**Product**
A three-jaw pneumatic centric gripper, size 125, for robots that load round workpieces into machine tools.

**Who needs it and why**
- Cell builders who must pick up a part by its outside or its bore and set it down on centre.
- They make their own fingers and adapter plates and reuse them between cells.

**Performance**
- Workpiece: 15 kg.
- Travel: 13 mm per jaw, all three together; full stroke within 0.2 s.
- Grip: 1,000 N per jaw at 6 bar, at the jaw's finger face, closing and opening.
- Air: 2 to 8 bar. The cell supplies the valves and holds the pressure if supply fails.
- Each jaw withstands 2,300 N along the gripper's axis.
- At 8 bar it may grip with fingers 64 mm long.

**Size and mass**
- Height: 80 mm at most.
- Within 150 mm diameter closed and 180 mm open, without hose fittings.
- Mass: 2.6 kg at most, without fingers.

**Must fit**
- Adapter plate: three M8 cap screws on a 112 mm circle, two 6 mm dowels on a 110 mm circle.
- Fingers: two M6 screws 24 mm apart along the travel; midway, a 9 mm cross key up to 4 mm high and a 6 mm centring pin.
- Air: two G1/8 hose fittings, or supply through the adapter plate.
- Sensing: the user's 8 mm round sensor must report "closed"; there must be a seat for a further sensor bracket.
- Option: a sprung pusher on three 15 mm sleeves on a 58 mm circle, clamped from the side.

**Environment and service**
- Indoors, dry, little dust; IP40.
- Regreasing no more often than every million cycles.

**Business**
- 1,000 a year.
- A premium product: reliability comes before price, but cost still counts.

**Design reasoning**

Heights are from the housing's underside, radii from the centre line, with the jaws closed.

**What the brief loads**

- Holding 15 kg by friction of 0.1 takes 15 x 9.81 / 0.1 = 1,470 N of total grip. The 3,000 N asked for leaves room for robot acceleration.
- At 8 bar the grip rises to 1,000 x 8/6 = 1,333 N per jaw. Taken in full on a 64 mm finger, this acts 75.5 mm above the middle of the jaw's guide and tips the jaw with about 100 N m. This load governs the guides.

**Moving three jaws as one**

1. **One central piston drives all jaws through a wedge hook.** Three radial cylinders would each need 1,000 / 0.6 = 1,667 mm², a 46 mm bore before friction. Under jaws 21 mm high, that leaves 13 mm of the 80 mm height for every wall, and the jaws would still need a link to centre the part. The hook's three sloping heads run in sloping T-slots in the jaws and drive them both ways.

2. **The wedge stands 42° from upright.** The piston then travels 13 / tan 42° = 14.44 mm.
   - At 35° it would travel 18.6 mm. With the hook's top still just under the centre cover when open, only 2 mm of head would stay in the jaw when closed.
   - At 50°, with friction of 0.1, the grip would fall to about 770 N per jaw.
   - At 42° about 6 mm of height stays engaged at both ends. The wedge does not lock itself, so air must hold the grip.

3. **The bore is 95 mm.** Closing air acts around the 24 mm stem: 0.6 x π/4 x (95² - 24²) = 3,981 N, or 1,327 N per jaw. Wedge friction leaves 1,207 N, and guide friction under the wedge's axial pull takes 133 N, leaving 1,074 N. Tipping takes it to about 1,000 N at the finger face, before seal friction. A 92 mm bore would only just give 1,000 N before tipping. Opening has the full bore and is 7% stronger.

**Keeping long fingers from prising the jaws out**

4. **Each jaw is a T in a 30 x 13 mm slot with a 16.3 mm neck.** Fully open, 35 mm of full-width foot remains under the ledges. Their bearing area there is about 290 mm² after the grease pockets, so 2,300 N gives 8 MPa on average. The finger's cross slot is then at radius 58.5, so a pull there loads the slot's mouth harder. For tipping, the ledges have R1 roots and rise by 5° beyond radius 58. A lifting jaw therefore bears where the wall backs the ledge, not on its outer edge.

5. **The housing is 7075-T6, hard anodised.** It holds about 350 cm³ of metal. In steel it alone would weigh about 2.7 kg, over the whole limit. The guide play is 0.08 mm as machined and 0.05 mm after coating.

6. **Jaws and hook are 16MnCr5, case hardened.** Heads 15.5 mm wide pull across a 6.6 mm slot opening, which leaves 8.9 mm of bearing width. Over 8 mm of slope, a normal force of 1,785 N gives 25 MPa at 6 bar, and 33 MPa at 8 bar. The corners at heads and lips have 0.8 mm radii; the arms meet the stem in a radius of 0.5 mm.

**Getting the hook in**

7. **The hook enters from above, through the neck slots.** Entry from below would need a loose cylinder roof with another seal. The 15.5 mm heads pass the 16.3 mm slots. Ramps on the jaws catch the heads and draw the jaws inward as the hook goes down. A 2 mm centre cover then closes the opening.

**Sealing and stopping in a low body**

8. **A boss under the cylinder roof carries the stem seal and dips into a recess in the piston.** The seal thus shares height with the piston. The boss ends the opening stroke, and the piston's hub on the bottom cover ends the closing stroke. The open hook stays 0.26 mm below the centre cover.

9. **The piston joins the hook by one M8 screw.** Closing at 8 bar pulls it with 5,309 N. Tightened to 24 N m, it clamps with roughly 24 / (0.2 x 0.008) = 15 kN.

10. **Eight M5 screws hold the bottom cover.** Over its 97 mm seal, 8 bar gives 5,912 N, or 739 N per screw. The mounting screws clamp it further.

**Air and sensing**

11. **Two G1/8 side ports are each repeated as an M5 port in the base.** Hoses are the delivered state: grub screws close the base, and a blanking plug in side port B comes out for its fitting. For supply through the adapter plate, the grub screws come out and both side ports are plugged; the user adds the second plug. O-rings seal the ducts across the cover joint. The gripper has no cables.

12. **A magnet under one jaw lies over the sensor in an upright 10 mm channel when closed.** Fully open, the trip dog's tail lies at radius 61.5, beyond an 8 mm sensor centred at 57. Two round beds and an M3 thread under another jaw take a bracket.

**Making 1,000 a year**

No piece justifies a mould or forging die at this volume.

- Housing: turned, milled and fine bored from bar; slots run straight out to the rim.
- Jaws and hook: milled, the hook after turning, then case hardened and ground on guide and wedge faces; reliefs at the jaw's neck give the wheel run-out. The M3, M6 and M8 threads are plugged during carburising.
- Piston and bottom cover: turned from 6061-T6 and hard anodised, with seal grooves cut in the same chucking as the diameters they serve.
- Centre cover and trip dog: laser cut from sheet. Label: die-cut foil.
- Bought: nitrile X-rings for piston and stem, O-rings, screws, pins, magnet and port plug.

**Assembly and service**

1. Fit the stem seal. Press a dowel into each jaw and grease the guides.
2. Slide in the jaws and leave them 20.8 mm out from closed, within 0.5 mm.
3. Press the hook home from above and screw on the centre cover.
4. Turn the housing over. Fit the stem O-ring, the piston with its seal, and the M8 screw.
5. Fit the duct O-rings and clocking pin, the bottom cover with its O-ring, then its screws and the grub screws.
6. Clamp the trip dog with its magnet. Fit the port plug and label.

Removing the bottom cover gives access to the piston. Pockets in the sliding faces hold grease between services.

**Check against the brief**

- Travel 13 mm: met, 14.44 x tan 42° = 13.0 mm.
- Stroke within 0.2 s: 0.14 s at an assumed 100 mm/s; flow through the 3 mm ducts is to be calculated, and the stroke to be tested with the cell's valve.
- 1,000 N per jaw: about 1,000 N closing by calculation, with no margin for seal friction, so likely missed. That friction must be worked out and the bore enlarged to cover it; to be tested.
- 15 kg: the grip covers the static weight at 6 bar, but at 2 bar about 1,000 N falls short of 1,470 N. The buyer must be asked for the lowest pressure at this load and the robot's acceleration; long fingers, off-centre loads and robot acceleration are to be tested.
- 2 to 8 bar: low-pressure motion and 8 bar strength to be tested.
- 2,300 N axial: 8 MPa on average on the ledges; fully open, the pull lies 0.5 mm beyond their level part. The peak at the slot's mouth and the rest of the load path are to be worked out and tested.
- 64 mm fingers at 8 bar: stress at the ledges' roots must be calculated before release; to be tested, above all for fatigue at the slot's mouth.
- Height: met, 69 of 80 mm. Diameter: met, 135 of 150 mm closed and 161 of 180 mm open, over the trip dog.
- Mass: about 2.3 kg estimated against 2.6 kg; to be confirmed from the pieces' volumes.
- Plate (M8 on 112 mm, dowels on 110 mm), finger (M6 24 mm apart, 9 x 4 mm slot, 6 mm pin), hose (G1/8) and pusher (15 mm on 58 mm) interfaces, and both sensor seats: met in nominal size. The "closed" signal is to be tested with the user's sensor.
- Centring, IP40 and grease interval: to be tested. The intended interval is 1.5 million cycles.
- Cost: not costed; quotes for 1,000 a year are needed.

**Accepted weak spots**

- Grip falls with finger length, to about 830 N per jaw at 32 mm.
- At 8 bar, fingers are limited to 64 mm; longer ones need a lower pressure.
- Without the cell's check valves, losing air loses the grip.
- The jaws have no wipers, so wet or dusty cells are excluded.
- The channel holds one sensor, so "open" needs the bracket.

design.py (build123d, millimetres) builds the pieces and their assembly, and ends with product, the parts list, where each made piece names the folder of its shop programs. Its other words: bodies: what moves as one, the first standing still; joins: how the copies of a body hold; joints: a tree, each at 0 in the pose drawn; stops: copies that meet at the end of a range; couples: gears, screws, belts and cables; order: each copy with the way it comes from, and how far; show: about six seconds of the product at work; stands: false if it is held, hung or bolted down; mounted: what a wall, door or bench holds; carries: the load of its use; yearly: how many are made in a year; spec: the ratings, loads, sizes and flows of such a product; aside: pushed off its place meanwhile; drives: what moves each axis; tools: tool points with their payload.

FILE: design.py
"""Three-jaw pneumatic centric gripper, size 125: one piston, a wedge hook and three jaws in T-slots."""
from math import cos, pi, radians, sin, tan

from build123d import *


# ---- Layout. Heights are from the housing's underside and radii from the centre line, with the jaws closed.
JAW_ANGLES = (90, 210, 330)
SIDE_ANGLES = (30, 150, 270)  # bevels, mounting holes and pockets lie midway between the jaws
STROKE = 13  # of each jaw
BASE_H = 7  # the bottom cover, which seats metal to metal under the housing
EDGE = 0.3  # broken edges
LEAD = 0.5  # lead-in chamfers
ROOT = 0.8  # radius in the loaded corners of hardened pieces
POINT = 140  # drill point angle
PITCH = {3: 0.5, 4: 0.7, 5: 0.8, 6: 1.0, 8: 1.25}
CORE = {3: 2.5, 4: 3.3, 5: 4.2, 6: 5.0, 8: 6.8}

# ---- Housing. A tapped hole is (thread, its depth, depth of the core hole).
BODY_D, BODY_H = 125, 60
BEVEL_R, BEVEL_ANGLE = 45, 35
BEVEL_EDGE_R = 44.9  # their upper edges are broken at 45 degrees
SLOT_Z, SLOT_W, SLOT_H, NECK_SLOT_W = 39, 30, 13, 16.3
SLOT_ROOT = 1  # radius at the ledges' roots, behind the chamfers of the jaw's foot
LEDGE_END_R, LEDGE_LEAD = 58, 5  # from here the ledges rise by 5 degrees as a lead-in, so a tipping jaw bears where the wall backs them
UNDERCUT_R, UNDERCUT_DEPTH = 53, 0.4  # from here to the mouth the floor's corners are undercut with the same radius
MOUNT_R, MOUNT_D, RECESS_W, SEAT_Z = 56, 8.5, 15, 35  # for three ISO 4762 M8 screws on PCD 112
POCKET_R, POCKET_D, POCKET_DEPTH = 29, 15, 27  # for the spring sleeves of the optional pressure star
CLAMP_Z, CLAMP_BORE_D, CLAMP_FLOOR_R, CLAMP_M = 51, 11, 43.5, 5  # their radial clamp holes
LABEL_AT, LABEL_L, LABEL_W, LABEL_DEPTH = (23.3, -35.5), 25, 10, 0.3
BED_ANGLE, BED_D = 210, 8  # two round beds and a thread for the user's sensor bracket
BEDS = ((62.6, 29), (65, 16))  # radius and height of their axes
BRACKET_Z, BRACKET_TAP = 22, (3, 6, 8)
CHANNEL_ANGLE, CHANNEL_R, CHANNEL_W = 330, 57, 10  # upright sensor channel
LOCK_Z, LOCK_M, LOCK_BORE_D, LOCK_FLOOR = 32.5, 4, 4.2, 15  # the sensor's set screw, from the side
LOCK_TRIM_D, LOCK_TRIM_AT = 3, 20.7  # blunts the feather edge where its counterbore leaves the wall

# ---- Cylinder
BORE_D, ROOF_Z = 95, 29
MOUTH_D, MOUTH_H, BORE_LEAD = 97, 4.5, 4  # seat of the cover's spigot, then the seal's lead-in cone
MOUTH_LEAD = (0.6, 1.1)  # opens wider than the cover's O-ring stands
BOSS_D, BOSS_Z = 34, 23.5  # carries the stem seal and ends the opening stroke
STEM_D, STEM_PLAY = 24, 0.07
CORD, GLAND_DEPTH, GLAND_W = 2.62, 2.2, 3.2  # X-rings to AS568, squeezed 16%
STEM_SEAL_Z = 27.5
ARM_POCKET_R, ARM_POCKET_Z = 26, 31.5  # as wide as the neck slots
ARM_RELIEF_W = 2  # groove in the stem bore at their floor; its chamfer clears the radius under the hook's arms
CROSSING_D = 38  # blunts the corners where the T-slots meet
RING_CORD, RING_DEPTH, RING_W = 1.5, 1.15, 2  # static O-rings, squeezed 23%
COVER_RING, STEM_RING, DUCT_RING = 94, 12, 6  # their bores

# ---- Air. Port A opens the jaws and port B closes them. Both base ports are plugged, so each chamber has one mouth,
# at the side; the blanking plug in B comes out for the user's hose fitting.
PORT_D, PORT_PITCH, PORT_CORE = 9.728, 0.907, 8.8  # G1/8 to ISO 228
PORT_FACE_R, PORT_FACE_D, PORT_THREAD, PORT_DEPTH = 61.6, 16, 7, 10.6
PORT_A, PORT_B = (255, 10), (285, 28)  # angle and height
PORT_ANGLES = (PORT_A[0], PORT_B[0])
FEED_R, FEED_D, FEED_Z, FEED_H = 43, 22, 4, 2  # slot from port A into the mouth, below where the entering piston seal first touches
DUCT_D, DUCT_B_RISE = 3, 1.5  # from port B's floor into the cylinder, above the seal's track
RISER_R, RISER_D, RISER_DEPTH = 44, 6, 2.5  # joins duct B to the roof
BASE_PORT_R, BASE_PORT_M, BASE_DUCT_R = 54.5, 5, 53  # supply without hoses through an adapter plate, which carries its own O-rings
RING_GRIP = 0.2  # the small O-rings sit so much tight on their diameter, and stay put either way up
DUCT_RING_D = DUCT_RING + 2 * RING_CORD - RING_GRIP  # seat of the O-ring where each base duct crosses the cover's joint

# ---- Underside
BOLT_R, BOLT_L, BOLT_HOLE_D, BOLT_TAP = 55, 16, 5.5, (5, 11, 14)
BOLT_ANGLES = tuple(a for a in range(0, 360, 30) if a not in (*SIDE_ANGLES, CHANNEL_ANGLE))
LOCATOR_ANGLES, LOCATOR_D, LOCATOR_DEPTH, LOCATOR_HOLE_D = (45, 225), 6, 9, 6.2  # 6 H7 for the adapter's ISO 2338 dowels
PIN_D, PIN_L, PIN_SEAT = 3, 8, 5  # the cover's clocking pin h8 stands in a reamed hole of the housing, and the cover shuts it in
COVER_PIN_ANGLE, COVER_PIN_HOLE_D, COVER_PIN_DEPTH = 105, 3.2, 3.4
REAM_UNDER, REAM_SHORT = 0.2, 0.6  # a reamed hole is drilled so much smaller and deeper
SUNK = 0.2  # countersunk heads lie under the face
SPIGOT_H, SPIGOT_PLAY, COVER_SEAL_Z, DISH_D = 4.2, 0.1, 2.1, 46

# ---- Jaw
GUIDE_PLAY = 0.08  # 0.05 is left after hard anodising
NECK_W, FOOT_CHAMFER = 16, 1
RELIEF_D, RELIEF_DEPTH, RELIEF_R = 1.5, 0.4, 12  # for the grinding wheel at the neck's root; it ends short of the lips
TIP_R, STEP_R, JAW_TOP_Z, PAD_Z = 65.5, 25.5, 59.8, 57
NOSE_R, MITRE_R = 3, 0.6  # inner end, mitred to clear its neighbours
HEEL_LEAD = 1  # length of the lead-in where the mitres meet the flanks
BROW_R = 7  # the top ends here, and stays under the centre cover over the whole stroke
RAMP_Z, RAMP_TOP_Z, RAMP_LEAD = 52.4, 54.3, 15  # here the lips fall away by 15 degrees, as entry ramps that bear no grip
GREASE_BALL_D, GREASE_DEPTH = 6, 0.5  # grease pockets in the sliding faces
GREASE_R, GREASE_PITCH, GREASE_COUNT, GREASE_SPAN = 30, 12, 3, 23  # in sole and ledges, less than a stroke apart
KEY_R, KEY_W, KEY_DEPTH = 45.5, 9, 4  # cross slot that takes the finger's thrust
FINGER_PITCH, FINGER_TAP = 24, (6, 9, 11)  # two M6 for the finger
DOWEL_D, DOWEL_L, DOWEL_SEAT, DOWEL_CROWN = 6, 9.8, 7, 0.9  # DIN 7 6 x 8, measured over its crowns; centres the finger
DOWEL_HOLE_D, DOWEL_OVER = 5.99, 0.01  # ground hole and m6 pin, 0.02 tight
DOWEL_GROUND, DOWEL_FLOOR, VENT_D = 6.3, 6.85, 2.5  # the crown stops on the rim of a vent in the hole's flat floor
NOTCH_W, NOTCH_H, NOTCH_L, NOTCH_CORNER = 15, 4, 27, 3.5  # for a trip dog
GRUB_R, GRUB_Z, GRUB_M, GRUB_L = 62.7, 41.4, 3, 5

# ---- Wedge hook, with thicknesses square to the slope
WEDGE_ANGLE = 42  # from upright; it doesn't lock itself, so the air holds the grip
APEX_Z = 67  # where the three pushing faces would meet
HOOK_T, HOOK_PLAY, LIP_T, LIP_ROOM = 5, 0.06, 5.5, 0.5
HOOK_W, WEB_W = 15.5, 5  # the heads pass through the neck slots and pull on lips that grow from the jaw's wide foot
HOOK_SIDE_PLAY = 2 * ROOT  # clears the root radii
HEAD_GREASE_Z = 41.5  # a grease pocket in each pushing face
WEDGE_D, WEDGE_TOP_Z, ARM_Z, SHOULDER_Z, STEM_Z, ARM_FILLET = 55, 45.3, 32, 31.5, 6, 7
ARM_ROOT = ARM_Z - SHOULDER_Z  # radius between the stem and the arms
STEM_LEAD = (0.7, 1.2)  # 30 degrees; ends smaller than the seal's bore
STEM_TAP, STEM_SCREW_L = (8, 21, 24), 25
COLLAR_D, COLLAR_Z, COLLAR_EDGE = STEM_RING + RING_GRIP, 4.95, 0.15  # inner wall of the gland for the O-ring between stem and piston

# ---- Piston
PISTON_PLAY, PISTON_Z, PISTON_TOP_Z, PISTON_SEAL_Z = 0.2, 5, 14.2, 10.8
PISTON_RELIEF = 2.5  # chamfer that keeps port A's slot open
HUB_D, HUB_Z, PISTON_HOLE_D, PISTON_RECESS_D = 40, -1.5, 8.5, 36
STEM_GLAND_D = COLLAR_D + 2 * RING_W
LIFT = round(STROKE / tan(radians(WEDGE_ANGLE)), 2)
PISTON_RECESS_Z = BOSS_Z - LIFT

# ---- Centre cover, trip dog, plug and label
CAP_D, CAP_T, CAP_FLAT_R = 42, 2, 20.2
CAP_SCREW_R, CAP_SCREW_M, CAP_SCREW_L, CAP_HEAD_D, CAP_HEAD_RIM = 16, 4, 8, 8, 0.2  # DIN 7991
CAP_HOLE_D, CAP_THREAD = 5.5, 10
CAP_SINK_D = CAP_HEAD_D + 2 * CAP_HEAD_RIM  # the heads lie flush
DOG_T, DOG_PLAY, DOG_NOSE, DOG_NOSE_W = 3, 0.6, 1.8, 12
# Dog and magnet cover the channel's sensor when the jaw is closed, and have left it when the jaw is open.
DOG_TAIL, MAGNET_L, MAGNET_W, GLUE_GAP = 17, 15, 3, 0.2
PLUG_D, PLUG_H, PLUG_L, PLUG_KEY, PLUG_RING_T, PLUG_RING_BORE = 15, 3, 6.5, 5, 1, 10
LABEL_T, LABEL_GAP = 0.2, 0.25

# ---- Ratings. Wedge and guides run in MoS2 grease, renewed every 1.5 million cycles. With its friction of 0.1, 6 bar grips
# with about 3,000 N closing and 3,200 N opening at the jaws' faces, and with 2,500 N or more 32 mm above them.
BAR, MOST_BAR, JAW_FORCE = 6, 8, 1000
CLOSING_AREA = pi / 4 * (BORE_D**2 - STEM_D**2)
THRUST, MOST_THRUST = round(BAR / 10 * CLOSING_AREA), round(MOST_BAR / 10 * CLOSING_AREA)

BODY_R, STEM_R = BODY_D / 2, (STEM_D - STEM_PLAY) / 2
FOOT_W, FOOT_Z, FOOT_TOP_Z = SLOT_W - GUIDE_PLAY, SLOT_Z + GUIDE_PLAY / 2, SLOT_Z + SLOT_H - GUIDE_PLAY / 2
RELIEF_Y, RELIEF_Z = (v + RELIEF_D / 2 - RELIEF_DEPTH for v in (NECK_W / 2, FOOT_TOP_Z))
UNDERCUT_INSET = SLOT_ROOT - UNDERCUT_DEPTH
GREASE_RISE = GREASE_BALL_D / 2 - GREASE_DEPTH
HEAD_GREASE_X = (APEX_Z - HEAD_GREASE_Z) / cos(radians(WEDGE_ANGLE))
BOTTOM, HANGING = (Align.CENTER, Align.CENTER, Align.MIN), (Align.CENTER, Align.MAX)


def polar(r, angle, z=0):
    return (r * cos(radians(angle)), r * sin(radians(angle)), z)


def facing(angle, r, z):
    """The upright plane at radius r that looks outward; its y points up."""
    return Plane(polar(r, angle, z), x_dir=polar(1, angle + 90), z_dir=polar(1, angle))


def from_below(r, angles, z=0):
    return [Location(polar(r, a, z), (180, 0, 0)) for a in angles]


def bevel_plane(angle, r=BEVEL_R, lean=BEVEL_ANGLE):
    """Its y runs down the bevel."""
    return Plane(polar(r, angle, BODY_H), x_dir=polar(1, angle - 90), z_dir=polar(cos(radians(lean)), angle, sin(radians(lean))))


def slope_plane(angle):
    """The wedge's pushing face; its x runs down the slope, and its z points into the jaw."""
    c, s = cos(radians(WEDGE_ANGLE)), sin(radians(WEDGE_ANGLE))
    return Plane((0, 0, APEX_Z), x_dir=polar(s, angle, -c), z_dir=polar(c, angle, s))


def across_slope(angle):
    """Square to the slope at the apex; its z runs down the slope, and its y points into the jaw."""
    slope = slope_plane(angle)
    return Plane(slope.origin, x_dir=slope.y_dir, z_dir=slope.x_dir)


def ramp_plane():
    """At the foot of the jaw's entry ramps; its z runs up them, and its x points into the slot."""
    r = (APEX_Z - RAMP_Z) * tan(radians(WEDGE_ANGLE)) - HOOK_T / cos(radians(WEDGE_ANGLE))
    return Plane(Location((r, 0, RAMP_Z), (0, -WEDGE_ANGLE - RAMP_LEAD, 0)))


def lock_plane():
    """Floor of the counterbore for the sensor's set screw."""
    out = Vector(polar(1, CHANNEL_ANGLE - 90))
    return Plane(Vector(polar(CHANNEL_R, CHANNEL_ANGLE, LOCK_Z)) + out * LOCK_FLOOR, x_dir=polar(1, CHANNEL_ANGLE), z_dir=out)


def tip(d):
    """Height of a drill's point."""
    return d / 2 / tan(radians(POINT / 2))


def sink_d(m):
    """Mouth of the countersink for an ISO 10642 head."""
    return 2.24 * m + 2 * SUNK


def turned(profile):
    """A solid of revolution about Z from (radius, height) corners."""
    with BuildPart() as solid:
        with BuildSketch(Plane.XZ) as section:
            with BuildLine():
                Polyline(*profile, close=True)
            make_face()
        revolve(section.sketch, axis=Axis.Z)
    return solid.part


def drilled(d, depth):
    return turned([(0, 0), (d / 2, 0), (d / 2, -depth), (0, -depth - tip(d))])


def stepped(d, depth, core, core_depth):
    """A blind hole that is opened to d over part of its depth, with a chamfered mouth."""
    return turned([(0, 0), (d / 2 + EDGE, 0), (d / 2, -EDGE), (d / 2, -depth), (core / 2, -depth), (core / 2, -core_depth), (0, -core_depth - tip(core))])


def tapped(m, depth, core_depth):
    return stepped(m, depth, CORE[m], core_depth)


def reamed(d, depth):
    return stepped(d, depth, d - REAM_UNDER, depth + REAM_SHORT)


def ball_milled(d, length):
    """What a ball mill sweeps along X."""
    with BuildPart() as cut:
        with BuildSketch() as half:
            SlotCenterPoint((length / 2, 0), (length, 0), d)
            split(bisect_by=Plane.XZ)
        revolve(half.sketch, axis=Axis.X)
    return cut.part


def groove(r, floor_r, z, width):
    """Corners of a seal groove in a turned profile, going up."""
    return [(r, z - width / 2), (floor_r, z - width / 2), (floor_r, z + width / 2), (r, z + width / 2)]


def both_sides(half):
    """A symmetric outline from its right half."""
    return [*half, *((-x, y) for x, y in reversed(half))]


def make_housing():
    with BuildPart() as housing:
        # turned body with the cylinder, the roof's boss and the stem bore
        add(turned([
            (MOUTH_D / 2 + MOUTH_LEAD[0], 0), (BODY_R - EDGE, 0), (BODY_R, EDGE), (BODY_R, BODY_H - EDGE), (BODY_R - EDGE, BODY_H),
            (STEM_D / 2 + LEAD, BODY_H), (STEM_D / 2, BODY_H - LEAD),
            (STEM_D / 2, ARM_POCKET_Z + ARM_RELIEF_W), (STEM_D / 2 + ARM_ROOT, ARM_POCKET_Z + ARM_RELIEF_W),
            (STEM_D / 2 + ARM_ROOT, ARM_POCKET_Z), (STEM_D / 2, ARM_POCKET_Z - ARM_ROOT),
            *groove(STEM_D / 2, STEM_D / 2 + GLAND_DEPTH, STEM_SEAL_Z, GLAND_W)[::-1],
            (STEM_D / 2, BOSS_Z + EDGE), (STEM_D / 2 + EDGE, BOSS_Z), (BOSS_D / 2, BOSS_Z), (BOSS_D / 2, ROOF_Z),
            (BORE_D / 2, ROOF_Z), (BORE_D / 2, MOUTH_H + BORE_LEAD), (MOUTH_D / 2, MOUTH_H), (MOUTH_D / 2, MOUTH_LEAD[1])]))
        # T-slots for the jaws, and room under them for the wedge's arms
        for angle in JAW_ANGLES:
            with BuildSketch(facing(angle, 0, 0)) as slot:
                Polygon(*both_sides([(SLOT_W / 2, SLOT_Z), (SLOT_W / 2, SLOT_Z + SLOT_H), (NECK_SLOT_W / 2, SLOT_Z + SLOT_H),
                                     (NECK_SLOT_W / 2, BODY_H - EDGE), (NECK_SLOT_W / 2 + 2 * EDGE, BODY_H + EDGE)]), align=None)
                fillet([v for v in slot.vertices().group_by(Axis.Y)[1] if abs(v.X) > NECK_SLOT_W / 2 + SLOT_ROOT], SLOT_ROOT)
            extrude(amount=BODY_D, mode=Mode.SUBTRACT)
            with BuildSketch(facing(angle, LEDGE_END_R, SLOT_Z + SLOT_H)):
                RectangleRounded(SLOT_W, SLOT_H / 2, SLOT_ROOT, align=HANGING)
            extrude(amount=BODY_R, dir=polar(1, angle, tan(radians(LEDGE_LEAD))), mode=Mode.SUBTRACT)
            with BuildSketch(facing(angle, UNDERCUT_R, SLOT_Z + UNDERCUT_INSET)):
                with GridLocations(SLOT_W - 2 * UNDERCUT_INSET, 0, 2, 1):
                    Circle(SLOT_ROOT)
            extrude(amount=BODY_R, mode=Mode.SUBTRACT)
        with Locations((0, 0, SLOT_Z)):
            Cylinder(CROSSING_D / 2, SLOT_H, align=BOTTOM, mode=Mode.SUBTRACT)
        with BuildSketch(Plane.XY.offset(ARM_POCKET_Z)):
            with PolarLocations(ARM_POCKET_R / 2, 3, JAW_ANGLES[0]):
                SlotCenterToCenter(ARM_POCKET_R, NECK_SLOT_W)
        extrude(amount=SLOT_Z - ARM_POCKET_Z, mode=Mode.SUBTRACT)
        # bevels with their mounting recesses and holes
        for angle in SIDE_ANGLES:
            split(bisect_by=bevel_plane(angle), keep=Keep.BOTTOM)
            split(bisect_by=bevel_plane(angle, BEVEL_EDGE_R, 45), keep=Keep.BOTTOM)
        with BuildSketch(Plane.XY.offset(SEAT_Z)):
            with PolarLocations(MOUNT_R + RECESS_W / 2, 3, SIDE_ANGLES[0]):
                SlotCenterToCenter(RECESS_W, RECESS_W)
        extrude(amount=BODY_H, mode=Mode.SUBTRACT)
        with Locations(*[polar(MOUNT_R, a, SEAT_Z) for a in SIDE_ANGLES]):
            CounterSinkHole(MOUNT_D / 2, MOUNT_D / 2 + EDGE, SEAT_Z, 90)
        # pressure star pockets and their clamp holes
        with Locations(*[polar(POCKET_R, a, BODY_H) for a in SIDE_ANGLES]):
            CounterSinkHole(POCKET_D / 2, POCKET_D / 2 + EDGE, POCKET_DEPTH, 90)
        with Locations(*[facing(a, CLAMP_FLOOR_R, CLAMP_Z) for a in SIDE_ANGLES]):
            Cylinder(CLAMP_BORE_D / 2, BODY_R, align=BOTTOM, mode=Mode.SUBTRACT)
            CounterSinkHole(CLAMP_M / 2, CLAMP_M / 2 + LEAD, CLAMP_FLOOR_R - POCKET_R, 90)
        # threads for the centre cover, and the label's recess
        with Locations(*[polar(CAP_SCREW_R, a, BODY_H) for a in SIDE_ANGLES]):
            CounterSinkHole(CAP_SCREW_M / 2, CAP_SCREW_M / 2 + EDGE, CAP_THREAD, 90)
        with BuildSketch(Plane.XY.offset(BODY_H)):
            with Locations(LABEL_AT):
                SlotOverall(LABEL_L, LABEL_W)
        extrude(amount=-LABEL_DEPTH, mode=Mode.SUBTRACT)
        # air ports on their spot faces; that of port A runs out at the bottom
        with BuildSketch(facing(PORT_A[0], PORT_FACE_R, 0)):
            SlotCenterToCenter(2 * PORT_A[1], PORT_FACE_D, rotation=90)
        extrude(amount=PORT_FACE_D, mode=Mode.SUBTRACT)
        with BuildSketch(facing(PORT_B[0], PORT_FACE_R, PORT_B[1])):
            Circle(PORT_FACE_D / 2)
        extrude(amount=PORT_FACE_D, mode=Mode.SUBTRACT)
        for angle, z in (PORT_A, PORT_B):
            with Locations(facing(angle, PORT_FACE_R, z)):
                CounterSinkHole(PORT_D / 2, PORT_D / 2 + EDGE, PORT_THREAD, 90)
                Hole(PORT_CORE / 2, PORT_DEPTH)
            with Locations(*from_below(BASE_DUCT_R, [angle])):
                Hole(DUCT_D / 2, z)
        with Locations(*from_below(BASE_PORT_R, PORT_ANGLES)):
            Hole(DUCT_RING_D / 2, RING_DEPTH)
        # their ways into the cylinder
        with Locations(polar(FEED_R, PORT_A[0], FEED_Z)):
            Cylinder(FEED_D / 2, FEED_H, align=BOTTOM, mode=Mode.SUBTRACT)
        with Locations(facing(PORT_B[0], PORT_FACE_R, PORT_B[1] + DUCT_B_RISE)):
            Hole(DUCT_D / 2, PORT_FACE_R - RISER_R)
        with Locations(*from_below(RISER_R, [PORT_B[0]], ROOF_Z)):
            add(drilled(RISER_D, RISER_DEPTH), mode=Mode.SUBTRACT)
        # sensor beds with the bracket's thread
        with Locations(*[facing(BED_ANGLE, r, z) for r, z in BEDS]):
            Cylinder(BED_D / 2, BODY_R, rotation=(0, 90, 0), mode=Mode.SUBTRACT)
        with Locations(facing(BED_ANGLE, BODY_R, BRACKET_Z)):
            add(tapped(*BRACKET_TAP), mode=Mode.SUBTRACT)
        # sensor channel with its set screw's hole
        extrude(channel_sketch(), amount=SLOT_Z, mode=Mode.SUBTRACT)
        with Locations(lock_plane()):
            Cylinder(LOCK_BORE_D / 2, BODY_R, align=BOTTOM, mode=Mode.SUBTRACT)
            Hole(LOCK_M / 2, LOCK_FLOOR)
        with BuildSketch(facing(CHANNEL_ANGLE, CHANNEL_R, LOCK_Z)):
            with Locations((-LOCK_TRIM_AT, 0)):
                Circle(LOCK_TRIM_D / 2)
        extrude(amount=CHANNEL_W, mode=Mode.SUBTRACT)
        # threads and pin holes in the underside
        with Locations(*from_below(BOLT_R, BOLT_ANGLES)):
            add(tapped(*BOLT_TAP), mode=Mode.SUBTRACT)
        with Locations(*from_below(BOLT_R, LOCATOR_ANGLES)):
            add(reamed(LOCATOR_D, LOCATOR_DEPTH), mode=Mode.SUBTRACT)
        with Locations(*from_below(BOLT_R, [COVER_PIN_ANGLE])):
            add(reamed(PIN_D, PIN_SEAT), mode=Mode.SUBTRACT)
    return housing.part


def channel_sketch():
    """The sensor channel, which runs on through the bottom cover."""
    with BuildSketch() as channel:
        with PolarLocations(CHANNEL_R + CHANNEL_W / 2, 1, CHANNEL_ANGLE):
            SlotCenterToCenter(CHANNEL_W, CHANNEL_W)
    return channel.sketch


def jaw_outline():
    """The jaw from above, anticlockwise; it slides along X."""
    mitre = tan(radians(60))
    heel = MITRE_R + (FOOT_W / 2 - LEAD) / mitre
    half = [(NOSE_R, -(NOSE_R - MITRE_R) * mitre), (heel, LEAD - FOOT_W / 2), (heel + HEEL_LEAD, -FOOT_W / 2), (TIP_R, -FOOT_W / 2)]
    return [*half, *((x, -y) for x, y in reversed(half))]


def make_base_jaw():
    with BuildPart() as jaw:
        # T-section with a mitred inner end
        with BuildSketch(Plane.YZ):
            Polygon(*both_sides([(FOOT_W / 2, FOOT_Z), (FOOT_W / 2, FOOT_TOP_Z - FOOT_CHAMFER), (FOOT_W / 2 - FOOT_CHAMFER, FOOT_TOP_Z),
                                 (NECK_W / 2, FOOT_TOP_Z), (NECK_W / 2, JAW_TOP_Z)]), align=None)
        extrude(amount=TIP_R)
        with BuildSketch():
            Polygon(*jaw_outline(), align=None)
        extrude(amount=BODY_H, mode=Mode.INTERSECT)
        # grinding reliefs, and grease pockets in the ledges and the sole
        with Locations((RELIEF_R, RELIEF_Y, RELIEF_Z), (RELIEF_R, -RELIEF_Y, RELIEF_Z)):
            add(ball_milled(RELIEF_D, TIP_R), mode=Mode.SUBTRACT)
        with Locations((GREASE_R, 0, FOOT_TOP_Z + GREASE_RISE), (GREASE_R, 0, FOOT_Z - GREASE_RISE)):
            with GridLocations(GREASE_PITCH, GREASE_SPAN, GREASE_COUNT, 2):
                Sphere(GREASE_BALL_D / 2, mode=Mode.SUBTRACT)
        # finger face with its cross slot, threads and vented dowel hole
        with Locations((STEP_R, 0, PAD_Z)):
            Box(TIP_R, SLOT_W, SLOT_H, align=(Align.MIN, Align.CENTER, Align.MIN), mode=Mode.SUBTRACT)
        with Locations((KEY_R, 0, PAD_Z - KEY_DEPTH)):
            Box(KEY_W, SLOT_W, SLOT_H, align=BOTTOM, mode=Mode.SUBTRACT)
            CounterSinkHole(DOWEL_HOLE_D / 2, DOWEL_D / 2 + EDGE, DOWEL_GROUND, 90)
            Hole((DOWEL_D - REAM_UNDER) / 2, DOWEL_FLOOR)
            Hole(VENT_D / 2)
        with Locations((KEY_R, 0, PAD_Z)):
            with GridLocations(FINGER_PITCH, 0, 2, 1):
                add(tapped(*FINGER_TAP), mode=Mode.SUBTRACT)
        # sloping T-slot for the wedge hook
        with BuildSketch(across_slope(0)):
            RectangleRounded(HOOK_W + HOOK_SIDE_PLAY, HOOK_T, ROOT, align=HANGING)
            Rectangle(WEB_W + HOOK_SIDE_PLAY, HOOK_T + LIP_T, align=HANGING)
            with Locations((0, -HOOK_T - LIP_T)):
                Rectangle(SLOT_W, SLOT_H, align=HANGING)
        extrude(amount=BODY_R, mode=Mode.SUBTRACT)
        # its mouth: the top is set back, so that the hook's head comes straight down onto the ramps
        with Locations((0, 0, RAMP_TOP_Z)):
            Box(2 * BROW_R, SLOT_W, SLOT_H, align=BOTTOM, mode=Mode.SUBTRACT)
        with Locations(ramp_plane()):
            Box(HOOK_T / 2, SLOT_W, SLOT_H, align=(Align.MIN, Align.CENTER, Align.MIN), mode=Mode.SUBTRACT)
        # notch for a trip dog, with a set screw's thread from each side
        with BuildSketch(Plane.XY.offset(SLOT_Z)):
            with Locations((TIP_R, 0)):
                RectangleRounded(2 * NOTCH_L, NOTCH_W, NOTCH_CORNER)
        extrude(amount=NOTCH_H, mode=Mode.SUBTRACT)
        with Locations(*[Plane((GRUB_R, side * FOOT_W / 2, GRUB_Z), z_dir=(0, side, 0)) for side in (1, -1)]):
            CounterSinkHole(GRUB_M / 2, GRUB_M / 2 + EDGE, FOOT_W / 2, 90)
    return jaw.part


def stem_end():
    """From the collar's face out to the stem's lead-in."""
    r = COLLAR_D / 2
    return [(r - COLLAR_EDGE, COLLAR_Z), (r, COLLAR_Z + COLLAR_EDGE), (r, STEM_Z), (STEM_R - STEM_LEAD[0], STEM_Z)]


def make_wedge_hook():
    with BuildPart() as wedge:
        # collar, stem and flange
        add(turned([(0, COLLAR_Z), *stem_end(), (STEM_R, STEM_Z + STEM_LEAD[1]), (STEM_R, ARM_Z), (WEDGE_D / 2 - LEAD, ARM_Z),
                    (WEDGE_D / 2, ARM_Z + LEAD), (WEDGE_D / 2, WEDGE_TOP_Z), (0, WEDGE_TOP_Z)]))
        fillet(wedge.edges().filter_by(GeomType.CIRCLE).filter_by_position(Axis.Z, ARM_Z - EDGE, ARM_Z + EDGE).sort_by(SortBy.RADIUS)[0], ARM_ROOT)
        # three arms are left of the flange
        with BuildSketch(mode=Mode.PRIVATE) as arms:
            with PolarLocations(WEDGE_D / 2, 3, JAW_ANGLES[0]):
                Rectangle(WEDGE_D, HOOK_W)
            fillet(arms.vertices().sort_by_distance((0, 0, 0))[:3], ARM_FILLET)
        with BuildSketch(Plane.XY.offset(SHOULDER_Z)):
            Circle(WEDGE_D * 0.75)
            add(arms.sketch, mode=Mode.SUBTRACT)
        extrude(amount=BODY_H, mode=Mode.SUBTRACT)
        # each arm's sloping head with its grease pocket, and a groove on both sides for the jaw's lips
        with Locations(*[slope_plane(a) for a in JAW_ANGLES]):
            Box(BODY_D, SLOT_W, SLOT_H, align=BOTTOM, mode=Mode.SUBTRACT)
            with Locations((HEAD_GREASE_X, 0, GREASE_RISE)):
                Sphere(GREASE_BALL_D / 2, mode=Mode.SUBTRACT)
        for angle in JAW_ANGLES:
            with BuildSketch(across_slope(angle)):
                with Locations(*[(side * (WEB_W + HOOK_W) / 2, HOOK_PLAY - HOOK_T) for side in (1, -1)]):
                    RectangleRounded(HOOK_W, LIP_T + LIP_ROOM + HOOK_PLAY, ROOT, align=HANGING)
            extrude(amount=BODY_R, mode=Mode.SUBTRACT)
        with Locations(*from_below(0, [0], COLLAR_Z)):
            add(tapped(*STEM_TAP), mode=Mode.SUBTRACT)
    return wedge.part


def piston_outside():
    """From the hub's face round the rim to the top, without the seal's groove."""
    r = (BORE_D - PISTON_PLAY) / 2
    return [(HUB_D / 2, HUB_Z), (HUB_D / 2 + PISTON_Z / 2, PISTON_Z), (r - PISTON_RELIEF, PISTON_Z), (r, PISTON_Z + PISTON_RELIEF),
            (r, PISTON_TOP_Z - LEAD), (r - LEAD, PISTON_TOP_Z)]


def piston_inside():
    """From the top down through the recess for the roof's boss to the stem's seat and its O-ring's gland."""
    r = PISTON_RECESS_D / 2
    return [(r + LEAD, PISTON_TOP_Z), (r, PISTON_TOP_Z - LEAD), (r, PISTON_RECESS_Z), (STEM_D / 2 + EDGE, PISTON_RECESS_Z),
            (STEM_D / 2, PISTON_RECESS_Z - EDGE), (STEM_D / 2, STEM_Z), (STEM_GLAND_D / 2, STEM_Z),
            (STEM_GLAND_D / 2, STEM_Z - RING_DEPTH), (PISTON_HOLE_D / 2, STEM_Z - RING_DEPTH)]


def make_piston():
    outside, sink = piston_outside(), sink_d(STEM_TAP[0]) / 2
    seal = groove((BORE_D - PISTON_PLAY) / 2, BORE_D / 2 - GLAND_DEPTH, PISTON_SEAL_Z, GLAND_W)
    with BuildPart() as piston:
        add(turned([(sink, HUB_Z), *outside[:4], *seal, *outside[4:], *piston_inside(), (PISTON_HOLE_D / 2, HUB_Z + sink - PISTON_HOLE_D / 2)]))
    return piston.part


def cover_outside():
    """From the underside round the flange and up the spigot, without the O-ring's groove."""
    r = (MOUTH_D - SPIGOT_PLAY) / 2
    return [(BODY_R - LEAD, -BASE_H), (BODY_R, LEAD - BASE_H), (BODY_R, -EDGE), (BODY_R - EDGE, 0), (r, 0), (r, SPIGOT_H - EDGE), (r - EDGE, SPIGOT_H)]


def cover_inside():
    """The dish that takes the piston's hub and ends the closing stroke."""
    return [(DISH_D / 2 + SPIGOT_H - HUB_Z, SPIGOT_H), (DISH_D / 2, HUB_Z), (0, HUB_Z)]


def cover_holes():
    """Plain holes through the bottom cover: radius, angles, diameter, and the mouth of the countersink."""
    return [(BOLT_R, BOLT_ANGLES, BOLT_HOLE_D, sink_d(BOLT_TAP[0])), (BOLT_R, LOCATOR_ANGLES, LOCATOR_HOLE_D, LOCATOR_HOLE_D + 2 * LEAD),
            (MOUNT_R, SIDE_ANGLES, MOUNT_D, MOUNT_D + 2 * EDGE)]


def make_bottom_cover():
    outside = cover_outside()
    seal = groove((MOUTH_D - SPIGOT_PLAY) / 2, MOUTH_D / 2 - RING_DEPTH, COVER_SEAL_Z, RING_W)
    with BuildPart() as cover:
        add(turned([(0, -BASE_H), *outside[:5], *seal, *outside[5:], *cover_inside()]))
        extrude(channel_sketch(), amount=-BASE_H, mode=Mode.SUBTRACT)
        for r, angles, d, mouth in cover_holes():
            with Locations(*from_below(r, angles, -BASE_H)):
                CounterSinkHole(d / 2, mouth / 2, BASE_H, 90)
        with Locations(polar(BOLT_R, COVER_PIN_ANGLE)):
            add(drilled(COVER_PIN_HOLE_D, COVER_PIN_DEPTH), mode=Mode.SUBTRACT)
        with Locations(*from_below(BASE_PORT_R, PORT_ANGLES, -BASE_H)):
            CounterSinkHole(BASE_PORT_M / 2, BASE_PORT_M / 2 + EDGE, BASE_H, 90)
    return cover.part


def make_centre_cover():
    with BuildPart() as cap:
        with BuildSketch():
            Circle(CAP_D / 2)
            RegularPolygon(CAP_FLAT_R, 3, major_radius=False, rotation=SIDE_ANGLES[0], mode=Mode.INTERSECT)
        extrude(amount=CAP_T)
        with Locations(*[polar(CAP_SCREW_R, a, CAP_T) for a in SIDE_ANGLES]):
            CounterSinkHole(CAP_HOLE_D / 2, CAP_SINK_D / 2, CAP_T, 90)
    return cap.part


def dog_outline():
    """Anticlockwise; x = 0 is the jaw's end face, and a slot from the nose takes the magnet."""
    w, gap = (NOTCH_W - DOG_PLAY) / 2, MAGNET_W / 2 + GLUE_GAP
    half = [(-DOG_TAIL, -w), (0, -w), (0, -DOG_NOSE_W / 2), (DOG_NOSE, -DOG_NOSE_W / 2), (DOG_NOSE, -gap), (DOG_NOSE - MAGNET_L, -gap)]
    return [*half, *((x, -y) for x, y in reversed(half))]


def make_trip_dog():
    with BuildPart() as dog:
        with BuildSketch():
            Polygon(*dog_outline(), align=None)
        extrude(amount=DOG_T)
    return dog.part


def make_label():
    with BuildPart() as label:
        with BuildSketch():
            SlotOverall(LABEL_L - 2 * LABEL_GAP, LABEL_W - 2 * LABEL_GAP)
        extrude(amount=LABEL_T)
    return label.part


# ---- Bought parts
def with_socket(profile, key, depth):
    """A turned screw with a hexagon socket in its top."""
    with BuildPart() as screw:
        add(turned(profile))
        with BuildSketch(Plane.XY.offset(max(z for _, z in profile))):
            RegularPolygon(key / 2, 6, major_radius=False)
        extrude(amount=-depth, mode=Mode.SUBTRACT)
    return screw.part


def shank_end(d, length):
    return [(d / 2, d / 10 - length), (d / 2 - d / 10, -length), (0, -length)]


def make_countersunk_screw(m, length, key):
    return with_socket([(0, 0), (1.12 * m, 0), (m / 2, -0.62 * m), *shank_end(m, length)], key, 0.44 * m)


def make_centre_cover_screw():
    head = [(0, CAP_HEAD_RIM), (CAP_HEAD_D / 2, CAP_HEAD_RIM), (CAP_HEAD_D / 2, 0), (CAP_SCREW_M / 2, (CAP_SCREW_M - CAP_HEAD_D) / 2)]
    return with_socket([*head, *shank_end(CAP_SCREW_M, CAP_SCREW_L - CAP_HEAD_RIM)], 2.5, 1.8)


def make_set_screw(m, length):
    return with_socket([(0, 0), (m / 2, 0), *shank_end(m, length)], m / 2, 2)


def make_port_plug():
    head = [(0, PLUG_H), (PLUG_D / 2 - LEAD, PLUG_H), (PLUG_D / 2, PLUG_H - LEAD), (PLUG_D / 2, 0), (PORT_D / 2, 0)]
    return with_socket([*head, *shank_end(PORT_D, PLUG_L)], PLUG_KEY, PLUG_KEY)


def make_plug_ring():
    with BuildPart() as ring:
        Cylinder(PLUG_D / 2, PLUG_RING_T, align=BOTTOM)
        Hole(PLUG_RING_BORE / 2)
    return ring.part


def make_finger_dowel():
    r = (DOWEL_D + DOWEL_OVER) / 2
    with BuildPart() as dowel:
        with BuildSketch(Plane.XZ):
            with BuildLine():
                TangentArc((0, 0), (r, DOWEL_CROWN), tangent=(1, 0))
                Line((r, DOWEL_CROWN), (r, DOWEL_L - DOWEL_CROWN))
                TangentArc((0, DOWEL_L), (r, DOWEL_L - DOWEL_CROWN), tangent=(1, 0))
                Line((0, DOWEL_L), (0, 0))
            make_face()
        revolve(axis=Axis.Z)
    return dowel.part


def make_clocking_pin():
    with BuildPart() as pin:
        Cylinder(PIN_D / 2, PIN_L, align=BOTTOM)
        chamfer(pin.edges().filter_by(GeomType.CIRCLE), EDGE)
    return pin.part


def make_dog_magnet():
    with BuildPart() as magnet:
        Box(MAGNET_L, MAGNET_W, DOG_T, align=BOTTOM)
    return magnet.part


def make_o_ring(bore):
    with BuildPart() as ring:
        Torus((bore + RING_CORD) / 2, RING_CORD / 2)
    return ring.part


def make_x_ring(mean_d):
    """A four-lipped seal, drawn unsqueezed in the middle of its gland."""
    lip = CORD / 5
    with BuildPart() as ring:
        with BuildSketch(Plane.XZ):
            with Locations((mean_d / 2, 0)):
                Rectangle(CORD - lip, CORD - lip)
                with GridLocations(CORD - 2 * lip, CORD - 2 * lip, 2, 2):
                    Circle(lip)
        revolve(axis=Axis.Z)
    return ring.part

if __name__ == "__main__":
    up = Location((0, 0, BASE_H))
    at_jaw = [up * Rot(0, 0, a) for a in JAW_ANGLES]
    at_dog = at_jaw[2] * Location((TIP_R, 0, SLOT_Z + NOTCH_H - DOG_T))
    at_plug = up * facing(PORT_B[0], PORT_FACE_R, PORT_B[1]).location
    cap_screw_z = BODY_H + CAP_T - CAP_HEAD_RIM
    jaw, dowel, base_grub = make_base_jaw(), make_finger_dowel(), make_set_screw(BASE_PORT_M, 5)
    cap_screw, bolt, grub = make_centre_cover_screw(), make_countersunk_screw(BOLT_TAP[0], BOLT_L, 3), make_set_screw(GRUB_M, GRUB_L)
    assembly = Compound(children=[
        up * make_housing(),  # Housing-1
        *[place * jaw for place in at_jaw],  # Base jaw
        *[place * Location((KEY_R, 0, PAD_Z - KEY_DEPTH - DOWEL_SEAT)) * dowel for place in at_jaw],  # Finger dowel
        at_dog * make_trip_dog(),  # Trip dog-1
        at_dog * Location((DOG_NOSE - MAGNET_L / 2, 0, 0)) * make_dog_magnet(),  # Dog magnet-1
        *[at_jaw[2] * Location((GRUB_R, side * ((NOTCH_W - DOG_PLAY) / 2 + GRUB_L), GRUB_Z), (-90 * side, 0, 0)) * grub for side in (1, -1)],  # Dog set screw
        up * make_wedge_hook(),  # Wedge hook-1
        up * make_piston(),  # Piston-1
        up * Location((0, 0, HUB_Z + SUNK), (180, 0, 0)) * make_countersunk_screw(STEM_TAP[0], STEM_SCREW_L, 5),  # Piston screw-1
        up * Location((0, 0, STEM_Z - RING_DEPTH / 2)) * make_o_ring(STEM_RING),  # Stem O-ring-1
        up * Location((0, 0, PISTON_SEAL_Z)) * make_x_ring(BORE_D - GLAND_DEPTH),  # Piston seal-1
        up * Location((0, 0, STEM_SEAL_Z)) * make_x_ring(STEM_D + GLAND_DEPTH),  # Stem seal-1
        up * Location(polar(BOLT_R, COVER_PIN_ANGLE, PIN_SEAT - PIN_L)) * make_clocking_pin(),  # Clocking pin-1
        up * make_bottom_cover(),  # Bottom cover-1
        *[up * Location(polar(BASE_PORT_R, a, RING_DEPTH / 2)) * make_o_ring(DUCT_RING) for a in PORT_ANGLES],  # Duct O-ring
        up * Location((0, 0, COVER_SEAL_Z)) * make_o_ring(COVER_RING),  # Cover O-ring-1
        *[up * place * bolt for place in from_below(BOLT_R, BOLT_ANGLES, SUNK - BASE_H)],  # Bottom cover screw
        *[up * place * base_grub for place in from_below(BASE_PORT_R, PORT_ANGLES, LEAD - BASE_H)],  # Base port grub screw
        up * Location((0, 0, BODY_H)) * make_centre_cover(),  # Centre cover-1
        *[up * Location(polar(CAP_SCREW_R, a, cap_screw_z)) * cap_screw for a in SIDE_ANGLES],  # Centre cover screw
        at_plug * make_plug_ring(),  # Plug sealing ring-1
        at_plug * Location((0, 0, PLUG_RING_T)) * make_port_plug(),  # Port plug-1
        up * Location((*LABEL_AT, BODY_H - LABEL_DEPTH)) * make_label(),  # Label-1
    ])


def copies(name, count):
    return [f"{name}-{k + 1}" for k in range(count)]


UP, DOWN = (0, 0, 1), (0, 0, -1)
JAWS = list(enumerate(JAW_ANGLES, 1))
JAW_WAIT = WEDGE_D / 2 - BROW_R + EDGE  # how far out the jaws stand to take the hook, within 0.5 either way
OLIVE, BLACK = "#9f9d84 anodised aluminium", "#4b5358 blackened steel"

product = {
    "name": "Three-jaw pneumatic centric gripper, size 125",
    "yearly": 1000,  # of this size and stroke
    "pieces": {
        "Housing": {"folder": "housing", "material": "aluminium 7075-T6", "finish": OLIVE},
        "Base jaw": {"folder": "base_jaw", "material": "case-hardening steel 16MnCr5", "finish": BLACK},
        "Wedge hook": {"folder": "wedge_hook", "material": "case-hardening steel 16MnCr5", "finish": BLACK},
        "Piston": {"folder": "piston", "material": "aluminium 6061-T6", "finish": OLIVE},
        "Bottom cover": {"folder": "bottom_cover", "material": "aluminium 6061-T6", "finish": OLIVE},
        "Centre cover": {"folder": "centre_cover", "material": "steel DC01", "finish": BLACK},
        "Trip dog": {"folder": "trip_dog", "material": "stainless steel 304", "finish": "stainless steel"},
        "Label": {"folder": "label", "material": "PET", "finish": "#2f5c9e plastic"},
        "Finger dowel": {"bought": "dowel pin DIN 7 6 m6 x 8, crowned ends", "material": "stainless steel 304", "finish": "stainless steel", "grams": 2},
        "Clocking pin": {"bought": "ISO2338 3x8"},
        "Dog magnet": {"bought": "block magnet 15 x 3 x 3, NdFeB, magnetised through its height, black epoxy", "material": "neodymium", "finish": "black paint", "grams": 1},
        "Dog set screw": {"bought": "ISO4026 M3x5", "finish": "blackened steel"},
        "Base port grub screw": {"bought": "ISO4026 M5x5", "finish": "stainless steel"},
        "Piston screw": {"bought": "ISO10642 M8x25", "finish": "blackened steel"},  # class 10.9, 24 N m
        "Bottom cover screw": {"bought": "ISO10642 M5x16", "finish": "stainless steel"},
        "Centre cover screw": {"bought": "countersunk socket screw DIN 7991 M4x8 A2", "material": "stainless steel 304", "finish": "stainless steel", "grams": 1,
                               "threads": [{"male": True, "d": CAP_SCREW_M, "pitch": PITCH[CAP_SCREW_M], "from": [0, 0, (CAP_SCREW_M - CAP_HEAD_D) / 2], "to": [0, 0, CAP_HEAD_RIM - CAP_SCREW_L]}]},
        "Port plug": {"bought": "screw plug G1/8 with hexagon socket", "material": "steel", "finish": "zinc steel", "grams": 6,
                      "threads": [{"male": True, "d": PORT_D, "pitch": PORT_PITCH, "from": [0, 0, 0], "to": [0, 0, -PLUG_L]}]},
        "Plug sealing ring": {"bought": "sealing washer 10 x 15 x 1, polyamide", "material": "PA6", "finish": "black plastic", "grams": 0.1},
        "Piston seal": {"bought": "X-ring 88.57 x 2.62 NBR 70", "material": "rubber NBR", "finish": "black rubber", "grams": 2},
        "Stem seal": {"bought": "X-ring 23.47 x 2.62 NBR 70", "material": "rubber NBR", "finish": "black rubber", "grams": 0.6},
        "Cover O-ring": {"bought": f"ORING {COVER_RING}x{RING_CORD}", "material": "rubber NBR"},
        "Duct O-ring": {"bought": f"ORING {DUCT_RING}x{RING_CORD}", "material": "rubber NBR"},
        "Stem O-ring": {"bought": f"ORING {STEM_RING}x{RING_CORD}", "material": "rubber NBR"},
    },
    "bodies": {
        "housing": ["Housing-1"],
        "piston": ["Piston-1", "Wedge hook-1", "Piston screw-1", "Piston seal-1", "Stem O-ring-1"],
        "jaw 1": ["Base jaw-1", "Finger dowel-1"],
        "jaw 2": ["Base jaw-2", "Finger dowel-2"],
        "jaw 3": ["Base jaw-3", "Finger dowel-3", "Trip dog-1", "Dog magnet-1", *copies("Dog set screw", 2)],
    },
    "joins": [
        *[[f"Finger dowel-{k}", f"Base jaw-{k}", "press"] for k, _ in JAWS],
        ["Dog magnet-1", "Trip dog-1", "glue"],
        ["Label-1", "Housing-1", "glue"],
    ],
    "joints": [
        {"name": "piston", "type": "slide", "on": "housing", "moves": "piston", "at": [0, 0, BASE_H + STEM_SEAL_Z], "axis": UP, "range": [0, LIFT]},
        *[{"name": f"jaw {k}", "type": "slide", "on": "housing", "moves": f"jaw {k}", "at": polar(KEY_R, a, BASE_H + SLOT_Z + SLOT_H / 2),
           "axis": polar(1, a), "range": [0, STROKE]} for k, a in JAWS],
    ],
    "couples": [{"follows": f"jaw {k}", "drive": "piston", "ratio": STROKE / LIFT, "between": [f"Base jaw-{k}", "Wedge hook-1"]} for k, _ in JAWS],
    "stops": [
        {"joint": "piston", "at": 0, "between": ["Piston-1", "Bottom cover-1"]},
        {"joint": "piston", "at": LIFT, "between": ["Piston-1", "Housing-1"]},
    ],
    # Supply: air at 2 to 8 bar from a 5/2 valve in the cell. The gripper has no electric part, cable or board.
    # Rated and peak are the closing thrust at 6 and 8 bar; opening is 7% stronger.
    "drives": [{"joint": "piston", "by": ["Housing-1", "Piston-1"], "rated": THRUST, "peak": MOST_THRUST, "speed": 100, "brake": False}],
    "tools": [{"on": f"Base jaw-{k}", "at": polar(KEY_R, a, BASE_H + PAD_Z), "payload_kg": 5} for k, a in JAWS],  # 15 kg between the three
    "order": [
        # Cylinder bore, stem bore and all seals get a film of lithium grease NLGI 2, so the air may be dry or oiled.
        {"put": ["Housing-1"]},
        {"put": ["Stem seal-1"], "from": DOWN, "travel": 35},
        # Guides, wedge faces and grease pockets get MoS2 grease, 2 g a jaw; the pockets under the hook's arms keep the rest.
        *[{"group": f"jaw {k}", "steps": [{"put": [f"Base jaw-{k}"]}, {"put": [f"Finger dowel-{k}"], "from": UP, "travel": 20}]} for k, _ in JAWS],  # pressed to its stop
        *[{"put": [f"@jaw {k}"], "from": polar(1, a), "travel": 65} for k, a in JAWS],
        # The jaws wait where the hook's heads just pass their tops. The heads land on the entry ramps, and draw the jaws in as the hook is pressed home.
        {"put": ["Wedge hook-1"], "from": UP, "travel": 60, "aside": {f"{name}-{k}": polar(JAW_WAIT, a) for k, a in JAWS for name in ("Base jaw", "Finger dowel")}},
        {"put": ["Centre cover-1"], "from": UP, "travel": 10},
        {"put": copies("Centre cover screw", 3), "from": UP, "travel": 15},
        # The housing is turned over: the centre cover keeps the hook in, and the small O-rings and the pin all go onto the side that faces up.
        {"put": ["Stem O-ring-1"], "from": DOWN, "travel": 20},
        {"group": "piston", "steps": [{"put": ["Piston-1"]}, {"put": ["Piston seal-1"], "from": UP, "travel": 10}]},
        {"put": ["@piston"], "from": DOWN, "travel": 25},
        {"put": ["Piston screw-1"], "from": DOWN, "travel": 35},
        {"put": [*copies("Duct O-ring", 2), "Clocking pin-1"], "from": DOWN, "travel": 10},
        {"group": "cover", "steps": [{"put": ["Bottom cover-1"]}, {"put": ["Cover O-ring-1"], "from": UP, "travel": 10}]},
        {"put": ["@cover"], "from": DOWN, "travel": 15},
        {"put": [*copies("Bottom cover screw", len(BOLT_ANGLES)), *copies("Base port grub screw", 2)], "from": DOWN, "travel": 20},
        {"group": "dog", "steps": [{"put": ["Trip dog-1"]}, {"put": ["Dog magnet-1"], "from": UP, "travel": 10}]},
        {"put": ["@dog"], "from": polar(1, CHANNEL_ANGLE), "travel": 15},
        {"put": ["Dog set screw-1"], "from": polar(1, CHANNEL_ANGLE + 90), "travel": 15},
        {"put": ["Dog set screw-2"], "from": polar(1, CHANNEL_ANGLE - 90), "travel": 15},
        {"put": ["Plug sealing ring-1"], "from": polar(1, PORT_B[0]), "travel": 15},
        {"put": ["Port plug-1"], "from": polar(1, PORT_B[0]), "travel": 15},
        {"put": ["Label-1"], "from": UP, "travel": 10},
    ],
    "show": [
        {"move": {"piston": LIFT}, "seconds": 1.5},
        {"move": {"piston": 0}, "seconds": 1.5},
        {"move": {"piston": LIFT}, "seconds": 0.7},
        {"move": {"piston": LIFT / 3}, "seconds": 0.8},
        {"move": {"piston": LIFT}, "seconds": 0.8},
        {"move": {"piston": 0}, "seconds": 0.7},
    ],
    "carries": [{"on": copies("Base jaw", 3), "newtons": 150}],
    "stands": False,  # three M8 screws of the user's draw housing and bottom cover onto the wrist's adapter plate
    "mounted": ["Housing-1", "Bottom cover-1"],
    "spec": {
        "grams": 2300,  # an estimate for this size, without fingers
        "size": [None, None, 69],
        "mates": [["Housing-1", "G1/8"], ["Housing-1", "PCD 112"]],
        "work": [{"drive": "piston", "by": "fluid", "out": f"jaw {k}", "travel": STROKE, "newtons": JAW_FORCE, "rated": round(THRUST / 3)} for k, _ in JAWS],  # the jaws share the thrust
        "loads": [
            {"in": "Housing-1", "bar": MOST_BAR},
            {"on": "Base jaw-1", "newtons": 2300, "way": UP, "at": polar(KEY_R, JAW_ANGLES[0], BASE_H + PAD_Z)},
            {"on": "Base jaw-2", "newtons": round(JAW_FORCE * MOST_BAR / BAR), "way": polar(1, JAW_ANGLES[1]), "at": polar(KEY_R, JAW_ANGLES[1], BASE_H + PAD_Z + 64)},  # grip on a finger 64 long
        ],
        # From the floor of each side port, under the hose fitting's end, to its chamber
        "flows": [
            {"of": "air", "bar": BAR, "in": polar(BASE_DUCT_R, PORT_A[0], BASE_H + PORT_A[1]), "out": polar(RISER_R, PORT_A[0], BASE_H + (SPIGOT_H + PISTON_Z) / 2), "open": {"piston": LIFT}},
            {"of": "air", "bar": BAR, "in": polar(BASE_DUCT_R, PORT_B[0], BASE_H + PORT_B[1]), "out": polar(RISER_R, PORT_B[0], BASE_H + ROOF_Z - 3), "open": {"piston": 0}, "bore": 2.5},
        ],
    },
}
